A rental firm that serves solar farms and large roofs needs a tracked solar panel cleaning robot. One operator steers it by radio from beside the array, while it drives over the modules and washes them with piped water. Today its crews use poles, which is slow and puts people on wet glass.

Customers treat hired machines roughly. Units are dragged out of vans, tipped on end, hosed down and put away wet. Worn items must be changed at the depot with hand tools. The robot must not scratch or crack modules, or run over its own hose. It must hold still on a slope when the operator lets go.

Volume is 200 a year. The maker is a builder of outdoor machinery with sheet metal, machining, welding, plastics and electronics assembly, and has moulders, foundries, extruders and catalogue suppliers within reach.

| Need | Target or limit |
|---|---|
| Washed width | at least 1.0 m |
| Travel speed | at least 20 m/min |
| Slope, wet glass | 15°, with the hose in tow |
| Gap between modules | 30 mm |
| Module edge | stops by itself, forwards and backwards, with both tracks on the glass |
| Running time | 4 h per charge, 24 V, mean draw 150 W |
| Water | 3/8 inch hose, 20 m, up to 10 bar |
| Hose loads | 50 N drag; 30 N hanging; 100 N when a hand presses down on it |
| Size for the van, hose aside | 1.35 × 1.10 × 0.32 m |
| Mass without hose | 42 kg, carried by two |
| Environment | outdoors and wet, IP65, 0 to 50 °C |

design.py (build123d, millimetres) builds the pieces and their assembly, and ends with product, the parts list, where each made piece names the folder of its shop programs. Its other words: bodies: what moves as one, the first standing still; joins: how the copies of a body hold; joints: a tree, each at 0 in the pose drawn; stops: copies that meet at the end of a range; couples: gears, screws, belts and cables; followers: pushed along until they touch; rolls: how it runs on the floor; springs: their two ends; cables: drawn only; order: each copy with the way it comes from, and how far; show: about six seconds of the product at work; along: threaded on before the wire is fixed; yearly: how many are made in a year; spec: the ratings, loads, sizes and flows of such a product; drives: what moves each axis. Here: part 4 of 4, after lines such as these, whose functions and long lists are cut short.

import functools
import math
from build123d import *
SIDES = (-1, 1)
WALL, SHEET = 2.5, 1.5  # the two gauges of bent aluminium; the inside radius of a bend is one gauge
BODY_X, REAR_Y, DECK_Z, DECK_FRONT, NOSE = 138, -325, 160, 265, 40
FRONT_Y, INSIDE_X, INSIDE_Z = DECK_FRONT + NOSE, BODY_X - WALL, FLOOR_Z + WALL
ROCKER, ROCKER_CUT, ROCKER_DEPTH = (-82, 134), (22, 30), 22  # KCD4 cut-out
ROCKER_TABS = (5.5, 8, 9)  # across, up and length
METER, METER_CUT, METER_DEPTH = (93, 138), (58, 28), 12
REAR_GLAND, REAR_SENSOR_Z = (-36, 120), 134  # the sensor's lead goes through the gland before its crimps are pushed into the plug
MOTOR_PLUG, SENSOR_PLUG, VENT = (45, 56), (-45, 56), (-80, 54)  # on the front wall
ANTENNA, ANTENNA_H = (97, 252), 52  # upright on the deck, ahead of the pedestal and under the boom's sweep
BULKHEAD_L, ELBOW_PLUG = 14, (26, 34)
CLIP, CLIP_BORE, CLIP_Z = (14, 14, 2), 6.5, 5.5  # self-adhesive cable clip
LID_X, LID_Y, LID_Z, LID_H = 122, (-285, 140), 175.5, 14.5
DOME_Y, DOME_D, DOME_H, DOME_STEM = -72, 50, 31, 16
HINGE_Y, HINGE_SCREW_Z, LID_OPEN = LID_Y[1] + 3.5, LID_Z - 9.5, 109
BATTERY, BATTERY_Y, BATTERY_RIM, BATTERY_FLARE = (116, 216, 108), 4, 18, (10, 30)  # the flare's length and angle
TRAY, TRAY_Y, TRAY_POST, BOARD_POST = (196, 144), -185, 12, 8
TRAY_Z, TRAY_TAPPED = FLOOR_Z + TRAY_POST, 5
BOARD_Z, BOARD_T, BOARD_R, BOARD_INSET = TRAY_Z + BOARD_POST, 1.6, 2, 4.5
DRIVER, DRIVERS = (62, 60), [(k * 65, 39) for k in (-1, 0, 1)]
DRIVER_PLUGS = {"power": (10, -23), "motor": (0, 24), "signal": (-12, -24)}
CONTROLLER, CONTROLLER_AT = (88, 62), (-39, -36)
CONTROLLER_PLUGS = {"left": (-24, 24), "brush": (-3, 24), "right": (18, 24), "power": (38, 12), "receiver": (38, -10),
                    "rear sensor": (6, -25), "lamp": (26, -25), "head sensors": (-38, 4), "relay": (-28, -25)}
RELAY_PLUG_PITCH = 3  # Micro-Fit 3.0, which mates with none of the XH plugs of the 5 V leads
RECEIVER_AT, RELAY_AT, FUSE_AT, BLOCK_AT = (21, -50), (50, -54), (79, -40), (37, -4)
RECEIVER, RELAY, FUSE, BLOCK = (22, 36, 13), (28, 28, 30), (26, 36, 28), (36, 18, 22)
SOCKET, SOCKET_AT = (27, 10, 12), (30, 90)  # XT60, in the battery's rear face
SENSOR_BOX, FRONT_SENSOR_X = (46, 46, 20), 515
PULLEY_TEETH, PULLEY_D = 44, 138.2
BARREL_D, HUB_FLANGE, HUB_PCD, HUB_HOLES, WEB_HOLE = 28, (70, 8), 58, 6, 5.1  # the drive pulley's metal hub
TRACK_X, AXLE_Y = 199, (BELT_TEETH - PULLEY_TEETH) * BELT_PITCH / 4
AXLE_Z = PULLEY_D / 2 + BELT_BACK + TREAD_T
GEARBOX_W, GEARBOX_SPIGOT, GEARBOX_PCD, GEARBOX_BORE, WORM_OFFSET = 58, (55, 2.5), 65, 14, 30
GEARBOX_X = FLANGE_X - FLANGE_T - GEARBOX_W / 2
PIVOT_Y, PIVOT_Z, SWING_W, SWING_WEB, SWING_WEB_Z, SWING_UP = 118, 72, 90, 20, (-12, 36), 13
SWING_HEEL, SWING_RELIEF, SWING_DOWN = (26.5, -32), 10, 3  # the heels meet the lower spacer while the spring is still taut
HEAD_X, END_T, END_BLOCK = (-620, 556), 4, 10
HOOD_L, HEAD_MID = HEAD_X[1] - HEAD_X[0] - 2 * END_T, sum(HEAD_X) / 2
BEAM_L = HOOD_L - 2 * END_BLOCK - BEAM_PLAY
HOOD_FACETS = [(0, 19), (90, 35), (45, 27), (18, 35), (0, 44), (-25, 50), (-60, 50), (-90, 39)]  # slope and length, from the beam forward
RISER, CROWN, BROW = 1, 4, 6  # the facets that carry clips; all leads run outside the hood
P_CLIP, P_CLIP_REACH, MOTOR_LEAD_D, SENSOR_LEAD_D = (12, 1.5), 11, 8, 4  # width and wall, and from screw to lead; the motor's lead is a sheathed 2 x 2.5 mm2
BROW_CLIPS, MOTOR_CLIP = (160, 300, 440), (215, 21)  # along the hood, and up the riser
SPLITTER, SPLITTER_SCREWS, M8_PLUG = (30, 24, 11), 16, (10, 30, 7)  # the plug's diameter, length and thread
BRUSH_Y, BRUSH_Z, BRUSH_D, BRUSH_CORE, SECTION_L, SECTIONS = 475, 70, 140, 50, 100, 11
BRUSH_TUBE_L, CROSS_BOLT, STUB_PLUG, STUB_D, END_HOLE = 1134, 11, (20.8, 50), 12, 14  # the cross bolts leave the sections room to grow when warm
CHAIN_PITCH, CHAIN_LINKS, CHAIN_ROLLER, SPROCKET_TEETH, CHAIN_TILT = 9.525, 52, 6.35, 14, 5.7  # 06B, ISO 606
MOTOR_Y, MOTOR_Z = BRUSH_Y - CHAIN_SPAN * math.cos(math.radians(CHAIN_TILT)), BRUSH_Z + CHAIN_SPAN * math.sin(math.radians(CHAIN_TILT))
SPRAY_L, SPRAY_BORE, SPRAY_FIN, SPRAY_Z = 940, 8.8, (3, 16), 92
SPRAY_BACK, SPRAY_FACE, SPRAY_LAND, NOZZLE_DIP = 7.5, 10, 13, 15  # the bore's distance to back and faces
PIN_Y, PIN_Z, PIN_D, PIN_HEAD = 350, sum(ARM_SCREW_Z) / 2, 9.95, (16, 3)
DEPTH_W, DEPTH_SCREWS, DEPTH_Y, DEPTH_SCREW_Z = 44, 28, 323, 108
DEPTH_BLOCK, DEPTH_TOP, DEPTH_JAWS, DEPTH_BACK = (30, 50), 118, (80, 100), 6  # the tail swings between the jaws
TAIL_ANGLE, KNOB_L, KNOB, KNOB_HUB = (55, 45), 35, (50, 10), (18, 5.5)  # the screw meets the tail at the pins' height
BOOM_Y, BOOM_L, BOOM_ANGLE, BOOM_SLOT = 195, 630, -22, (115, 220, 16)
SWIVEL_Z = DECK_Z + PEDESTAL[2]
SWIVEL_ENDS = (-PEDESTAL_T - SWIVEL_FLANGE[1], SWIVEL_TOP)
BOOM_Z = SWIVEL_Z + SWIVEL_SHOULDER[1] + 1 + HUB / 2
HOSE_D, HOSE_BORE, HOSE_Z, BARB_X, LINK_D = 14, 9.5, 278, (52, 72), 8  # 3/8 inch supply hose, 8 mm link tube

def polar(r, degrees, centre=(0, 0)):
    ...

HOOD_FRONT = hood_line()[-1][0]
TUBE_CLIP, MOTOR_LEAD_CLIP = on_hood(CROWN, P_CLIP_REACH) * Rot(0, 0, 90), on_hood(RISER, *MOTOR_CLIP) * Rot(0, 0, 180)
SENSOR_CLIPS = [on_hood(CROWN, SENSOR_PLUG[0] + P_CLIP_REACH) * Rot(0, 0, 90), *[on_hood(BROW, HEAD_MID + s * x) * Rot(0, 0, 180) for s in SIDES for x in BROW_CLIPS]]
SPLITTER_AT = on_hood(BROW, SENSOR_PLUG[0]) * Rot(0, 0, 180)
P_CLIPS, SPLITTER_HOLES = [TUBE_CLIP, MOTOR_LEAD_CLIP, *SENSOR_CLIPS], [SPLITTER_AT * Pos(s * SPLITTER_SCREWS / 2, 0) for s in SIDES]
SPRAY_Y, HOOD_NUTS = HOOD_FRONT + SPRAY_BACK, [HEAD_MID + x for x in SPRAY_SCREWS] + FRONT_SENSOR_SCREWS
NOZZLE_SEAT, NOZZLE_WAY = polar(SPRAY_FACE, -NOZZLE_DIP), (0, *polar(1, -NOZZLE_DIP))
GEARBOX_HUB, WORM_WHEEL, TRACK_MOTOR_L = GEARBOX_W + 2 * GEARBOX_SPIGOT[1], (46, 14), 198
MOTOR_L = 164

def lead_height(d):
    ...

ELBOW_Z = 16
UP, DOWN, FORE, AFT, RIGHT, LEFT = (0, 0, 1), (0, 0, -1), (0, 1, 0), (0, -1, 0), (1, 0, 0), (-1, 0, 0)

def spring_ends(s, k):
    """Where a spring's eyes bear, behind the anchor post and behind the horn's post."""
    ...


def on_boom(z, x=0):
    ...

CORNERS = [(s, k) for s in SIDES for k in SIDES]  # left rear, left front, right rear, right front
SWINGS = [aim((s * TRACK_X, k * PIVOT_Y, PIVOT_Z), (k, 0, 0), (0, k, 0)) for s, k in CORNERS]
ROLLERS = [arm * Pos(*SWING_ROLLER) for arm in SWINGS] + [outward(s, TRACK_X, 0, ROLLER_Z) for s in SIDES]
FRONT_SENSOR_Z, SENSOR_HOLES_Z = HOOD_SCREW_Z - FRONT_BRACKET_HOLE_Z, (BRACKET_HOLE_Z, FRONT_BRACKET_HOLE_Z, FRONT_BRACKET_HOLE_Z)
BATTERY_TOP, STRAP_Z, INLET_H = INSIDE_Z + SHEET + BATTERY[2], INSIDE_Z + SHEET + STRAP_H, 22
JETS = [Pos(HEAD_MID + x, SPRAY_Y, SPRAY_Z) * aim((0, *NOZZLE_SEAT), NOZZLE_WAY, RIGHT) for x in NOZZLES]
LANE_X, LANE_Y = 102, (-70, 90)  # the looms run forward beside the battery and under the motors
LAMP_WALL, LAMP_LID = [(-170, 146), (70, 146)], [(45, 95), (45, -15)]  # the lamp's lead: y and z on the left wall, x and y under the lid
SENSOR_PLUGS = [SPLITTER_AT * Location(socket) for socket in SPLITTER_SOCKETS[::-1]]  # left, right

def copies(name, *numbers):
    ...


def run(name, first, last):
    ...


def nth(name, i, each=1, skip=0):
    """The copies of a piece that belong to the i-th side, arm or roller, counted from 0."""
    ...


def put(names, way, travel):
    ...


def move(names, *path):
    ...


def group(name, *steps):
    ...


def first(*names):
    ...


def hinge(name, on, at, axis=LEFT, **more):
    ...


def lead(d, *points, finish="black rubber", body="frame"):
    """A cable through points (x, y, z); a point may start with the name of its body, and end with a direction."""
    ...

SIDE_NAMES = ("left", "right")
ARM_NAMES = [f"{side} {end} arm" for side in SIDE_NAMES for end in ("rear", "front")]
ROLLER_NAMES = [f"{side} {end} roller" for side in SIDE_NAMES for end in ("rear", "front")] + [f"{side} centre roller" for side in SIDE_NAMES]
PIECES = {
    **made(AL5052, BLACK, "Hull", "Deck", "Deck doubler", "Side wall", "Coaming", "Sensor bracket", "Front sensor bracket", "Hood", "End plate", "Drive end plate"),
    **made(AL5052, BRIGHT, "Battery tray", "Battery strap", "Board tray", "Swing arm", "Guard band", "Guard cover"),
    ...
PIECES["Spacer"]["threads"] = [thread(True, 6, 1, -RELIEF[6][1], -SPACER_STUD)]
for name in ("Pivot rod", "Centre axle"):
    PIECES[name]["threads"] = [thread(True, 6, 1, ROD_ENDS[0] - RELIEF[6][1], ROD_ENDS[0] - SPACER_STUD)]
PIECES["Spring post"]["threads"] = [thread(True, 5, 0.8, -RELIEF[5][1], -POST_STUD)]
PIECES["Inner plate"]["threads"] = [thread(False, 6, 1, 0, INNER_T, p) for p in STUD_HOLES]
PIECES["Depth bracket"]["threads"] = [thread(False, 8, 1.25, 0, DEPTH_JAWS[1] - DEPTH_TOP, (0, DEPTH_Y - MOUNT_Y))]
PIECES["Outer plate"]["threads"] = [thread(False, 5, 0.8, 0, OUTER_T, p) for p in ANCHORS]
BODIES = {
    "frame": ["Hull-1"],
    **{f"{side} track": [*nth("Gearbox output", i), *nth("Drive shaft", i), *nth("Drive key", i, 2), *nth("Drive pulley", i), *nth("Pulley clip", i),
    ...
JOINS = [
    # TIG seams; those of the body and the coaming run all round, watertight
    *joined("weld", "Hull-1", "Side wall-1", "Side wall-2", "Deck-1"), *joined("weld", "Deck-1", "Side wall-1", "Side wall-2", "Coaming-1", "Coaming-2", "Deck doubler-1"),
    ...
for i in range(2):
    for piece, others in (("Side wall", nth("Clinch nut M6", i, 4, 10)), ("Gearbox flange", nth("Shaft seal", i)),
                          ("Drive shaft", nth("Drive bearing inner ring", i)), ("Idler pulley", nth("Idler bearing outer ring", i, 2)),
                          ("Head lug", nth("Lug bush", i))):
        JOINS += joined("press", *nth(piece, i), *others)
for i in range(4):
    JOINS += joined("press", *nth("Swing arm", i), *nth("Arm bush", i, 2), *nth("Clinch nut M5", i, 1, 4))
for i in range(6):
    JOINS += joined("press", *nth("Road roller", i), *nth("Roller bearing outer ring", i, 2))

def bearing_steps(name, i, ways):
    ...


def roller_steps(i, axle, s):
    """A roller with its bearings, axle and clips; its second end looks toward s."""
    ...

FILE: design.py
def swing_steps(i):
    s, k = CORNERS[i]
    name, inward = ARM_NAMES[i], (0, -k, 0)
    return [group(ROLLER_NAMES[i], *roller_steps(i, f"Swing axle-{i + 1}", k)),
            group(name, first(*nth("Swing arm", i)), put(nth("Clinch nut M5", i, 1, 4), (-s, 0, 0), 10),
                  *[put([f"Arm bush-{2 * i + n + 1}"], (e * k, 0, 0), 10) for n, e in enumerate(SIDES)], put(nth("Spring post", i), (s, 0, 0), 15),
                  put(["@" + ROLLER_NAMES[i]], inward, 90), *[put([f"Axle screw with thread lock-{2 * i + n + 1}"], (e * k, 0, 0), 20) for n, e in enumerate(SIDES)],
                  put(nth("Pivot rod", i), (s, 0, 0), 130), put(nth("Arm clip", i, 2), inward, 20)),
            put(["@" + name], (s, 0, 0), 130)]


def track_steps(i):
    s, side = SIDES[i], SIDE_NAMES[i]
    out, back, keyway = (s, 0, 0), (-s, 0, 0), (0, *polar(1, s * 180 / PULLEY_TEETH))
    return [
        put(nth("Inner plate", i), out, 20), put(nth("Mount screw", i, 4), out, 25),
        group(f"{side} drive", first(*nth("Track gearmotor", i), *nth("Gearbox output", i)), put(nth("Gearbox flange", i), out, 15),
              put(nth("Flange screw with thread lock", i, 4), out, 25), put(nth("Flange gasket", i), out, 15)),
        move([f"@{side} drive"], (-s * GEARBOX_X, 0, 0), (0, 0, 8), (0, -180, 0), (0, 0, 160)),  # its pilot carries it while the screws go in
        put(nth("Gearbox screw", i, 4), out, 45),
        group(f"{side} shaft", first(*nth("Drive shaft", i)), put(copies("Drive key", 2 * i + 1), keyway, 15)), put([f"@{side} shaft"], out, 100),
        put(nth("Shaft seal", i), out, 140), put(copies("Drive key", 2 * i + 2), keyway, 15),
        group(f"{side} pulley", first(*nth("Drive hub", i)), put(nth("Drive pulley", i), out, 100), put(nth("Hub screw with thread lock", i, HUB_HOLES), out, 70)),
        put([f"@{side} pulley"], out, 130), put(nth("Pulley clip", i), AFT, 20), put(nth("Drive bearing inner ring", i) + nth("Drive bearing outer ring", i), out, 20),
        group(f"{side} idler", first(*nth("Idler pulley", i)), *bearing_steps("Idler", i, [back, out]), put(nth("Idler axle", i), back, 160), put(nth("Idler sleeve", i), out, 60)),
        put([f"@{side} idler"], out, 30), put(nth("Inner tension screw", i), AFT, 60), put(nth("Spacer", i, 4), out, 20),
        group(ROLLER_NAMES[4 + i], *roller_steps(4 + i, f"Centre axle-{i + 1}", s)), put(["@" + ROLLER_NAMES[4 + i]], out, 130),
        *swing_steps(2 * i), *swing_steps(2 * i + 1),
        {"put": nth("Track belt", i) + nth("Track tread", i), "in_place": "wound"},  # endless: it slips on from the side with the idler forward
        group(f"{side} outer plate", first(*nth("Outer plate", i)), put(nth("Bearing housing", i), back, 20), put(nth("Housing screw", i, 4), out, 20),
              put(nth("Tension lug", i), out, 10), put(nth("Lug screw", i, 2), back, 20), put(nth("Spring post", i, 2, 4), back, 15)),
        put([f"@{side} outer plate"], out, 40), put(nth("Plate screw", i, 5), out, 25), put(nth("Arm spring", i, 2), UP, 12),
        # the belt is set just snug when warm: the 3 mm of slack that it gains in the cold are too few to jump a tooth
        group(f"{side} tension screw", first(*nth("Outer tension screw", i)), put(nth("Tension lock nut", i), AFT, 45)), put([f"@{side} tension screw"], FORE, 45),
    ]


def across_chain(k):
    return 0, *polar(k, 90 - CHAIN_TILT)


def facing(place, way=1):
    """Where the z axis of a place points."""
    return tuple(Plane(place).z_dir * way)


def sensor_steps(i, bracket, way):
    return [group(f"sensor {i + 1}", first(bracket), put(nth("Edge sensor", i), DOWN, 10), put(nth("Sensor screw", i, 4), UP, 15)),
            put([f"@sensor {i + 1}"], way, 20), put(nth("Bracket screw with thread lock", i, 2), way, 60)]


ORDER = [
    first("Hull-1"), put(run("Clinch nut M6", 1, 4) + run("Clinch nut M4", 1, 2), FORE, 10), put(run("Tray standoff", 1, 4) + run("Strap stud", 1, 2), DOWN, 20),
    *[step for i, s in enumerate(SIDES) for step in (
        group(f"{SIDE_NAMES[i]} wall", first(*nth("Side wall", i)), put(nth("Clinch nut M6", i, 4, 10), (-s, 0, 0), 10)), put([f"@{SIDE_NAMES[i]} wall"], (s, 0, 0), 15))],
    group("doubler", first("Deck doubler-1"), put(run("Clinch nut M5", 1, 4), DOWN, 10)),
    group("deck", first("Deck-1"), put(["Coaming-1"], UP, 15), put(["Coaming-2"], UP, 15), put(run("Clinch nut M6", 5, 10), AFT, 10),
          put(run("Clinch nut M3", 1, 4), DOWN, 10), put(["@doubler"], DOWN, 10)),
    put(["@deck"], UP, 140),
    put(run("Blanking screw", 1, 4) + ["Battery meter-1"], AFT, 30), put(["Main switch-1", "Main switch rocker-1"], AFT, 40),
    put(["Cable gland-1"], AFT, 15), move(["Gland nut-1"], (0, 90, 0), (0, 0, 80)),
    put(["Mount plate-1"], FORE, 10), put(["Head arm-1", "Head arm-2", "Depth bracket-1"], FORE, 20), put(run("Head arm screw", 1, 4) + run("Depth bracket screw", 1, 2), FORE, 60),
    put(["Vent plug-1", "Head plug-1", "Sensor plug-1"], FORE, 70), move(["Gland nut-2", "Head plug nut-1", "Sensor plug nut-1"], (0, -220, 0), (0, 0, 140)),
    put(["Antenna-1"], UP, 15), move(["Antenna nut-1"], (0, 0, -25), (-20, -170, 0), (0, 0, 60)),
    *[move(nth("Cable clip", i, 2), (0, 0, 5), (-s * 20, 0, 0), (0, 0, 140)) for i, s in enumerate(SIDES)], move(run("Cable clip", 5, 6), (50, 0, 0), (0, 0, 40)),
    *sensor_steps(0, "Sensor bracket-1", AFT), *track_steps(0), *track_steps(1),
    move(["Battery tray-1"], (0, 0, 12), (0, -80, 0), (0, 0, 145)),
    group("electrics", first("Board tray-1"), put(run("Board standoff", 1, 16) + run("Clinch nut M4", 3, 7), DOWN, 12),
          put(run("Motor driver board", 1, 3) + ["Controller board-1", "Radio receiver-1", "Main relay-1", "Fuse holder-1", "Distribution block-1"], UP, 20),
          put(run("Board screw", 1, 16) + run("Unit screw", 1, 5), UP, 35)),
    put(["@electrics"], UP, 140), put(run("Tray screw", 1, 4), UP, 140),
    put(run("Battery post", 1, 2), UP, 145), put(["Battery-1", "Battery handle-1"], UP, 145),
    group("strap", first("Battery strap-1"), put(["Strap pad-1"], DOWN, 10)), put(["@strap"], UP, 35), put(run("Wing nut", 1, 2), UP, 35),
    group("beam", first("Beam-1"), put(run("Slot nut", 1, 22), RIGHT, BEAM_L), put(["Squeegee angle-1"], DOWN, 10), put(run("Angle screw with thread lock", 1, 5), DOWN, 25),
          put(["Squeegee blade-1"], AFT, 10), put(["Squeegee strip-1"], AFT, 10), put(run("Strip screw", 1, 8), AFT, 20), put(run("Lock nut M4", 1, 8), FORE, 20),
          put(run("Carrying handle", 1, 2) + run("Head lug", 1, 2) + ["Depth tail-1"], AFT, 15), put(run("Head lug washer", 1, 12), AFT, 65),
          put(run("Handle screw", 1, 4) + run("Head lug screw", 1, 12), AFT, 65),
          put(run("Lock nut M5", 1, 4), FORE, 15), put(["Lug bush-1"], LEFT, 15), put(["Lug bush-2"], RIGHT, 15)),
    group("brush", first("Brush tube-1"), *[put([name], RIGHT, BRUSH_TUBE_L) for name in run("Brush section", 1, SECTIONS)],
          put(["Free stub shaft-1"], LEFT, 60), put(["Driven stub shaft-1"], RIGHT, 60),
          put(run("Cross bolt", 1, 2), across_chain(1), 70), put(run("Lock nut M5", 5, 6), across_chain(-1), 60),
          *[step for i, s in enumerate(SIDES) for step in (
              put(nth("Brush bearing housing", i) + nth("Brush bearing inner ring", i), (s, 0, 0), 50), put(nth("Bearing set screw", i), across_chain(-s), 60))]),
    group("guard", first("Guard cover-1"), put(["Guard band-1"], LEFT, 10)),
    group("spray bar", first("Spray bar-1"), put(["Spray bar plug-1"], LEFT, 15), put(["Spray bar plug-2"], RIGHT, 15), put(run("Fan nozzle", 1, 4), NOZZLE_WAY, 25),
          put(["Inlet fitting-1"], UP, 15)),
    group("drive end", first("Drive end plate-1"), put(run("Clinch nut M5", 9, 12), LEFT, 10)),
    group("head", first("Hood-1"), put(run("Clinch nut M4", 8, 15), AFT, 10),
          *[put([name], facing(place, -1), 10) for name, place in zip(run("Clinch nut M4", 16, 26), P_CLIPS + SPLITTER_HOLES)],
          put(["End plate-1"], LEFT, 10), put(["@drive end"], RIGHT, 10),
          put(["@beam"], DOWN, 80), put(run("Hood washer", 1, 5), UP, 70), put(run("Hood screw with thread lock", 1, 5), UP, 70), put(run("Beam end block", 1, 2), AFT, 30), put(["@brush"], DOWN, 150),
          put(run("Beam screw", 1, 2) + run("Free bearing screw", 1, 2), LEFT, 40), put(run("Beam screw", 3, 4) + run("Driven bearing screw", 1, 2), RIGHT, 40),
          *[move(nth("Lock nut M6", i, 2), (-s * 11, 0, 0), (0, 0, -100)) for i, s in enumerate(SIDES)],
          put(["Drive plate-1"], RIGHT, 30), put(run("Drive plate screw", 1, 4), RIGHT, 30),  # they are drawn tight once the chain is on and set
          put(["Brush gearmotor-1", "Brush motor shaft-1"], LEFT, 50), put(run("Motor screw", 1, 4) + run("Guard post", 1, 2), RIGHT, 45),
          put(run("Sprocket key", 1, 2), (0, *polar(1, -CHAIN_TILT)), 10), put(run("Sprocket", 1, 2), RIGHT, 25), put(run("Sprocket set screw", 1, 2), across_chain(1), 20),
          {"put": ["Chain-1"], "in_place": "wound"},  # closed by its connecting link
          put(["@guard"], RIGHT, 45), put(run("Guard screw with thread lock", 1, 2), RIGHT, 15),
          put(["@spray bar"], FORE, 20), put(run("Spray bar screw", 1, 4), FORE, 25), *sensor_steps(1, "Front sensor bracket-1", FORE), *sensor_steps(2, "Front sensor bracket-2", FORE),
          put(["Sensor lead splitter-1"], facing(SPLITTER_AT), 30), put(run("Splitter screw with thread lock", 1, 2), facing(SPLITTER_AT), 30),
          put(["Edge sensor plug-1"], LEFT, 15), put(["Edge sensor plug-2"], RIGHT, 15),
          *[put([name], facing(place), 25) for *names, place in zip(["Tube clip-1", "Motor lead clip-1", *run("Sensor lead clip", 1, 7)], run("Clip screw with thread lock", 1, 9), P_CLIPS)
            for name in names]),
    put(["@head"], FORE, 130), put(["Head pin-1"], LEFT, 40), put(["Head pin-2"], RIGHT, 40), put(["Pin washer-1"], RIGHT, 12), put(["Pin washer-2"], LEFT, 12),
    put(run("Pin clip", 1, 2), UP, 25),
    group("depth screw", first("Depth screw-1"), put(["Depth lock nut-1"], DOWN, 65)), put(["@depth screw"], UP, 65),
    group("lid", first("Lid-1"), put(run("Clinch nut M3", 5, 8), AFT, 8), put(["Lid gasket-1", *run("Lid magnet", 3, 4), *run("Cable clip", 7, 8)], DOWN, 20),
          put(run("Lid stop", 1, 2), DOWN, 15), put(["Signal lamp-1"], UP, 15), put(["Lamp nut-1"], DOWN, 20),
          *[put(nth("Hinge foot", i) + nth("Hinge leaf", i), FORE, 10) for i in range(2)], put(run("Hinge screw with thread lock", 5, 8), FORE, 15)),
    put(run("Lid magnet", 1, 2), UP, 15), put(["@lid"], UP, 30), put(run("Hinge screw with thread lock", 1, 4), UP, 25),
    group("post", first("Swivel post-1"), put(["Outlet elbow-1"], DOWN, 15)),
    group("pedestal", first("Pedestal-1"), put(["@post"], DOWN, 105), put(run("Swivel screw with thread lock", 1, 4), UP, 50)),
    put(["@pedestal"], UP, 20), put(run("Pedestal screw with thread lock", 1, 4), UP, 70),
    group("boom", first("Boom hub-1"), put(["Boom bush-1"], DOWN, 20), put(["Boom bush-2"], UP, 20), put(["Boom-1"], (*polar(1, BOOM_ANGLE), 0), 60), put(run("Boom screw with thread lock", 1, 2), DOWN, 15)),
    put(["@boom"], UP, 45), put(["Thrust washer-1"], UP, 10), put(["Rotary union stem-1", "Rotary union body-1"], UP, 15),
    put(["Hose nut-1"], (*polar(1, BOOM_ANGLE), 0), 30), {"put": ["Supply hose-1"], "in_place": "threaded"},  # through the boom and the loose nut on the barb; then the nut is drawn tight
]

PITCH_RANGE, DEPTH_TURNS = (-9.6, 11.65), (-1470, (KNOB_L + 2) * 360 / 1.25)  # the bristles go from 20 of overlap with the glass to 25 above it
JOINTS = [
    *[hinge(f"{side} {wheel}", "frame", (s * TRACK_X, y, AXLE_Z)) for s, side in zip(SIDES, SIDE_NAMES) for wheel, y in (("track", AXLE_Y), ("idler", -AXLE_Y))],
    # each spring presses its roller down on the belt; off the glass the belt gives way, and the arm sinks to its lower stop
    *[hinge(name, "frame", place.position, (-k, 0, 0), range=[-SWING_DOWN, SWING_UP]) for name, place, (s, k) in zip(ARM_NAMES, SWINGS, CORNERS)],
    *[hinge(name, on, place.position) for name, on, place in zip(ROLLER_NAMES, ARM_NAMES + ["frame"] * 2, ROLLERS)],
    {"name": "depth", "type": "screw", "on": "frame", "moves": "depth", "at": [0, DEPTH_Y, DEPTH_TOP], "axis": list(UP), "pitch": 1.25, "range": list(DEPTH_TURNS),
     "after": {"depth lock": -DEPTH_TURNS[0]}, "comes_out": True, "holds_by": ["Depth lock nut-1", "Depth bracket-1"]},
    {"name": "depth lock", "type": "screw", "on": "depth", "moves": "depth lock", "at": [0, DEPTH_Y, DEPTH_TOP], "axis": list(UP), "pitch": 1.25, "range": [0, -DEPTH_TURNS[0]]},
    hinge("head", "frame", (0, PIN_Y, PIN_Z), RIGHT, range=list(PITCH_RANGE)),  # what the screw sets; a step or a hand lifts the head off the screw, as far as the lower jaw
    hinge("brush motor", "head", (HEAD_X[1], MOTOR_Y, MOTOR_Z)), hinge("brush", "head", (HEAD_MID, BRUSH_Y, BRUSH_Z)),
    hinge("boom", "frame", (0, BOOM_Y, BOOM_Z), UP),
    hinge("lid", "frame", (0, HINGE_Y, LID_Z), range=[0, LID_OPEN], after={"boom": 45}, holds_by=["Hinge leaf-1", "Hinge foot-1"]),  # shut, its magnets hold it; open, its torque hinges
]

RED, GREY, BLACK_WIRE, UNIT_Z = "red rubber", "grey rubber", "black rubber", TRAY_Z + SHEET
SOCKET_Y, SOCKET_Z = BATTERY_Y - (BATTERY[1] + SOCKET[1]) / 2, INSIDE_Z + SHEET + SOCKET_AT[1]
LANE_Z, WALL_LEAD_X, LID_LEAD_Z = INSIDE_Z + CLIP_Z, CLIP_Z - INSIDE_X, LID_Z - SHEET - CLIP_Z


def terminal(at, height, dx=0, dy=0):
    """A terminal on top of a unit on the tray."""
    return at[0] + dx, TRAY_Y + at[1] + dy, UNIT_Z + height


def fuse(dx, dy):
    return terminal(FUSE_AT, FUSE[2], dx, dy)


def relay(dx, dy):
    return terminal(RELAY_AT, RELAY[2], dx, dy)


def block(dx, dy):
    return terminal(BLOCK_AT, BLOCK[2], dx, dy)


def driver(i, plug):
    return terminal(DRIVERS[i], BOARD_Z + BOARD_T - UNIT_Z, *DRIVER_PLUGS[plug])


def controller(plug, dx=0, dy=0):
    x, y = CONTROLLER_PLUGS[plug]
    return terminal(CONTROLLER_AT, BOARD_Z + BOARD_T - UNIT_Z, x + dx, y + dy)


def rocker(s, k):
    return ROCKER[0] + s * ROCKER_TABS[0], REAR_Y + ROCKER_DEPTH + ROCKER_TABS[2], ROCKER[1] + k * ROCKER_TABS[1]


def rise(end, z):
    """A lead's first two points: out of its terminal and straight up to z."""
    return (*end, UP), (*end[:2], z, UP)


def drop(end, z):
    return (*end[:2], z, DOWN), (*end, DOWN)


def jumper(d, a, b, finish=BLACK_WIRE, z=78):
    """An arch between two terminals that both look up."""
    return lead(d, *rise(a, z), ((a[0] + b[0]) / 2, (a[1] + b[1]) / 2, z + math.dist(a[:2], b[:2]) / 2), *drop(b, z), finish=finish)


def lane(x):
    """Through the two clips on the floor."""
    return [(x, y + k * 8, LANE_Z, FORE) for y, k in zip(LANE_Y, SIDES)]


def into_plug(plug):
    return plug[0], FRONT_Y - BULKHEAD_L, plug[1], FORE


def out_of_plug(plug):
    return plug[0], FRONT_Y + ELBOW_PLUG[0], plug[1] + ELBOW_PLUG[1], UP


def through(clip, d, way):
    """A lead's points on both sides of a P-clip."""
    ends = sorted(((clip * Pos(k * P_CLIP[0] / 2, P_CLIP_REACH, lead_height(d))).position for k in SIDES), key=lambda p: p.dot(Vector(way)))
    return [("head", *p, way) for p in ends]


def front_sensor_lead(i):
    """From its plug in the tee along the hood's brow, and over the spray bar to the sensor."""
    s, count = SIDES[i], len(BROW_CLIPS)
    out, side = (s, 0, 0), FRONT_SENSOR_X - SENSOR_BOX[0] / 2
    return lead(SENSOR_LEAD_D, (*(SENSOR_PLUGS[i] * Pos(0, 0, M8_PLUG[1])).position, out),
                *[p for clip in SENSOR_CLIPS[1 + i * count:][:count] for p in through(clip, SENSOR_LEAD_D, out)],
                (HEAD_MID + s * (side - 24), HOOD_FRONT + 10, FRONT_SENSOR_Z + 10, (0, 2, -1)), (HEAD_MID + s * side, HOOD_FRONT + 36, FRONT_SENSOR_Z - 12, out), body="head")


# Rails
#   Battery, 24 V 26 Ah: XT60 and 6 mm2 to the fuse block.
#   24 V drives, 30 A fuse: relay, distribution block, and the three drivers (2 x 2.5 mm2, XT30).
#   24 V control, 3 A fuse: rocker, the block's third pole, and from there the controller's J1 (JST VH) and the meter (0.5 mm2).
#   The controller's J10 (Micro-Fit 3.0) charges the drivers' 2820 uF through 50 ohm, a resettable fuse of 0.1 A and a diode, and closes the relay (75 mA) a second later. Both hang on the rocker, so it cuts all three drives.
#   12 V, 20 mA: on each driver, for its gates.   5 V, 0.5 A: on the controller, for processor, receiver and edge sensors.
# Loads
#   Left and right track motor, 6.5 A and 12 A peak: drivers 1 and 3, 2 x 2.5 mm2. The worms hold the robot at rest on a slope.
#   Brush motor, 8 A and 15 A peak: driver 2, 2 x 2.5 mm2 through the head's plug.
#   Each driver: two PWM lines, enable and current from the controller, 5 cores. A stop holds both PWM lines low with the enable on: the low sides short the motor, which stops the robot in about 35 mm.
#   Loss of radio stops all three drives so. An edge stops the tracks so, and bars only travel toward it; a button on the handset, while held, lets the robot creep on at 3 m/min, for 3 s in all, at a front edge only.
#   Front edge sensors: controller J7 through the sensor plug and the tee. Rear edge sensor: J6 through the gland. Lamp, 40 mA: J8. Receiver: J5, coax to the antenna.
# A lead of several cores, or a coax, is one line here, and the plugs at the boards and the battery are left off its ends
CABLES = [
    lead(LINK_D, (0, BOOM_Y + 26, SWIVEL_Z + SWIVEL_ENDS[0] - ELBOW_Z, FORE), (45, 340, 184, (0, 1, -0.2)), *through(TUBE_CLIP, LINK_D, FORE), (0, 528, 160, FORE),
         (0, SPRAY_Y, SPRAY_Z + SPRAY_FACE + INLET_H, DOWN)),
    lead(4.5, (SOCKET_AT[0] + 4, SOCKET_Y, SOCKET_Z, AFT), (64, -170, 126), *drop(fuse(0, 12), 95), finish=RED),
    lead(4.5, (SOCKET_AT[0] - 4, SOCKET_Y, SOCKET_Z, AFT), (30, -165, 124), *drop(block(-6, -6), 100)),
    jumper(4.5, fuse(2, -15), relay(-9, -11), RED), jumper(4.5, relay(8, 4), block(13, -5), RED),
    *[jumper(4.5, block(*way), driver(i, "power"), z=80) for i, way in enumerate(((-13, 5), (6, -5), (0, 5)))],
    jumper(3, block(-13, -5), controller("power"), RED),
    *[jumper(2, controller("relay", RELAY_PLUG_PITCH * k), relay(*pin), colour, 76) for k, pin, colour in ((-1, (-3, 11), RED), (0, (-9, 9), BLACK_WIRE), (1, (8, -3), RED))],
    *[lead(2, *rise(block(13 + 2 * k, 5), 112), (80 + 2 * k, -245, 140), (METER[0] + 2 * k, REAR_Y + METER_DEPTH, METER[1], AFT), finish=colour)
      for k, colour in zip(SIDES, (BLACK_WIRE, RED))],
    lead(3, *rise(fuse(-8, -4), 100), (0, -262, 142), (-60, -268, 142), (*rocker(-1, 1), AFT), finish=RED),
    lead(3, (*rocker(-1, -1), FORE), (-60, -264, 128), (10, -235, 122), *drop(block(0, -7), 100), finish=RED),
    lead(2, (*rocker(1, -1), FORE), (-52, -274, 134), (5, -240, 136), *drop(block(-10, 0), 112)),  # the return of the rocker's lamp
    *[jumper(3, controller(name), driver(i, "signal"), GREY, 68) for i, name in enumerate(("left", "brush", "right"))],
    *[jumper(1.4, controller("receiver", dy=2.5 * k), terminal(RECEIVER_AT, RECEIVER[2], 3, 2.5 * k - 12), colour, 64) for k, colour in zip((-1, 0, 1), (RED, BLACK_WIRE, GREY))],
    *[lead(5, *rise(driver(i, "motor"), 78), (s * GEARBOX_X, -70, AXLE_Z + WORM_OFFSET, FORE), (s * GEARBOX_X, AXLE_Y - TRACK_MOTOR_L, AXLE_Z + WORM_OFFSET, FORE))
      for i, s in ((0, -1), (2, 1))],
    lead(5, *rise(driver(1, "motor"), 70), (30, -132, 97), (88, -132, 78), *lane(LANE_X), (MOTOR_PLUG[0], 200, MOTOR_PLUG[1], FORE), into_plug(MOTOR_PLUG)),
    lead(4, *rise(controller("head sensors"), 68), (-98, -180, 88), *lane(1 - LANE_X), (SENSOR_PLUG[0], 200, SENSOR_PLUG[1], FORE), into_plug(SENSOR_PLUG), finish=GREY),
    lead(2, *rise(terminal(RECEIVER_AT, RECEIVER[2], -4, 12), 85), (-40, -205, 112), (-108, -160, 92), *lane(-LANE_X - 2.1), (-88, 150, 58), (-30, 185, 80),
         (30, 235, 132), (ANTENNA[0] - 14, ANTENNA[1], 139, RIGHT), (*ANTENNA, DECK_Z - 9, UP)),
    lead(4, *rise(controller("rear sensor"), 85), *[(REAR_GLAND[0], REAR_Y + dy, REAR_GLAND[1], AFT) for dy in (20, -24)],
         (-SENSOR_BOX[0] / 2, REAR_Y - 38, REAR_GLAND[1], RIGHT)),
    lead(3, *rise(controller("lamp"), 100), (-70, -235, 135), *[(WALL_LEAD_X, y + k * 8, z, FORE) for (y, z), k in zip(LAMP_WALL, SIDES)], (-105, 100, 148), (-50, 65, 150),
         ("lid", LAMP_LID[0][0] - 8, LAMP_LID[0][1], LID_LEAD_Z, RIGHT), (LAMP_LID[0][0] + 8, LAMP_LID[0][1], LID_LEAD_Z, RIGHT), (72, 65, LID_LEAD_Z),
         *[(LAMP_LID[1][0], LAMP_LID[1][1] - k * 8, LID_LEAD_Z, AFT) for k in SIDES], (22, DOME_Y + 6, 148), (0, DOME_Y, LID_Z - 10, UP), finish=GREY),
    lead(MOTOR_LEAD_D, out_of_plug(MOTOR_PLUG), (70, 342, 128), ("head", 130, 372, 120), *through(MOTOR_LEAD_CLIP, MOTOR_LEAD_D, RIGHT),
         (HEAD_X[1] - MOTOR_L - 12, MOTOR_Y + 10, MOTOR_Z + 16, RIGHT)),
    lead(SENSOR_LEAD_D, out_of_plug(SENSOR_PLUG), (SENSOR_PLUG[0], 352, 138), ("head", SENSOR_PLUG[0], 410, 156), *through(SENSOR_CLIPS[0], SENSOR_LEAD_D, FORE),
         (SENSOR_PLUG[0], 515, 148), (*(SPLITTER_AT * Pos(0, (P_CLIP_REACH + SPLITTER[1]) / 2, SPLITTER[2] / 2)).position, (0, *polar(1, HOOD_FACETS[BROW][0])))),
    front_sensor_lead(0), front_sensor_lead(1),
]

product = {
    "name": "Tracked solar panel cleaning robot",
    "yearly": 200,
    "pieces": PIECES,
    "bodies": BODIES,
    "joins": JOINS,
    "joints": JOINTS,
    "stops": [*[{"joint": name, "at": end, "between": [f"Swing arm-{i + 1}", stop]}
                for i, name in enumerate(ARM_NAMES) for end, stop in zip((-SWING_DOWN, SWING_UP), nth("Spacer", i, 2))],
              {"joint": "lid", "at": LID_OPEN, "between": ["Lid-1", "Pedestal-1"]}, {"joint": "lid", "at": 0, "between": ["Lid stop-1", "Lid magnet-1"]},
              *[{"joint": "head", "at": end, "between": ["Depth tail-1", "Depth bracket-1"]} for end in PITCH_RANGE]],
    "couples": [*[{"follows": f"{side} idler", "drive": f"{side} track", "between": nth("Idler pulley", i) + nth("Drive pulley", i), "belt": f"Track belt-{i + 1}"} for i, side in enumerate(SIDE_NAMES)],
                # the road rollers are smooth and roll on the belt's teeth
                *[{"follows": name, "drive": f"{SIDE_NAMES[i]} track", "between": [f"Road roller-{n}", f"Drive pulley-{i + 1}"], "belt": f"Track belt-{i + 1}"}
                  for n, (name, i) in enumerate(zip(ROLLER_NAMES, (0, 0, 1, 1, 0, 1)), 1)],
                {"follows": "brush", "drive": "brush motor", "between": ["Sprocket-2", "Sprocket-1"], "belt": "Chain-1"}],
    "followers": [{"joint": "head", "between": ["Depth tail-1", "Depth screw-1"], "toward": -1}],
    "springs": [{"copy": f"Arm spring-{i + 1}", "from": ["frame", list(spring_ends(*corner)[0])], "to": [ARM_NAMES[i], list(spring_ends(*corner)[1])]} for i, corner in enumerate(CORNERS)],
    "rolls": {"along": list(FORE), "wheels": [[f"{side} track", f"Drive pulley-{i + 1}"] for i, side in enumerate(SIDE_NAMES)]},
    "drives": [*[{"joint": f"{side} track", "by": nth("Track gearmotor", i) + nth("Gearbox output", i), "rated": 11, "peak": 20, "speed": 300} for i, side in enumerate(SIDE_NAMES)],
               {"joint": "brush motor", "by": ["Brush gearmotor-1", "Brush motor shaft-1"], "rated": 4.5, "peak": 10, "speed": 1500}],
    "cables": CABLES,
    "order": ORDER,
    "show": [{"move": {"depth lock": 1000}, "seconds": 0.4},
             {"move": {"depth": -900, "brush motor": 360}, "seconds": 0.8},
             {"move": {"depth": 0, "brush motor": 1080}, "seconds": 0.8},
             {"move": {"depth lock": 0, "brush motor": 1620}, "seconds": 0.4, "steady": True},
             {"move": {"roll": 800, "brush motor": 5040, "boom": -68}, "seconds": 2.4, "steady": True},
             {"move": {"roll": 400, "brush motor": 6840, "boom": 20}, "seconds": 1.2, "steady": True}],
    "spec": {
        "grams": 38000,
        "volts": 24, "watts": 150, "ip": 65, "run_hours": 4, "use": "outdoor, wet", "celsius": [0, 50],
        # one passage, in two parts before and behind the link tube
        "flows": [{"of": "water", "bar": 10, "in": list((on_boom(HOSE_Z, BARB_X[0]).position)), "out": [0, BOOM_Y + 20, SWIVEL_Z + SWIVEL_ENDS[0] - ELBOW_Z], "bore": 5.5},
                  {"of": "water", "bar": 10, "in": [0, SPRAY_Y, SPRAY_Z + SPRAY_FACE + INLET_H - 6], "out": list((JETS[0] * Pos(0, 0, 13)).position), "bore": 1.5}],
        "loads": [{"in": "Spray bar-1", "bar": 10}, {"in": "Swivel post-1", "bar": 10},
                  {"on": "Boom-1", "newtons": 30, "way": list(DOWN), "at": list(on_boom(BOOM_Z, BOOM_L).position)}],
    },
}
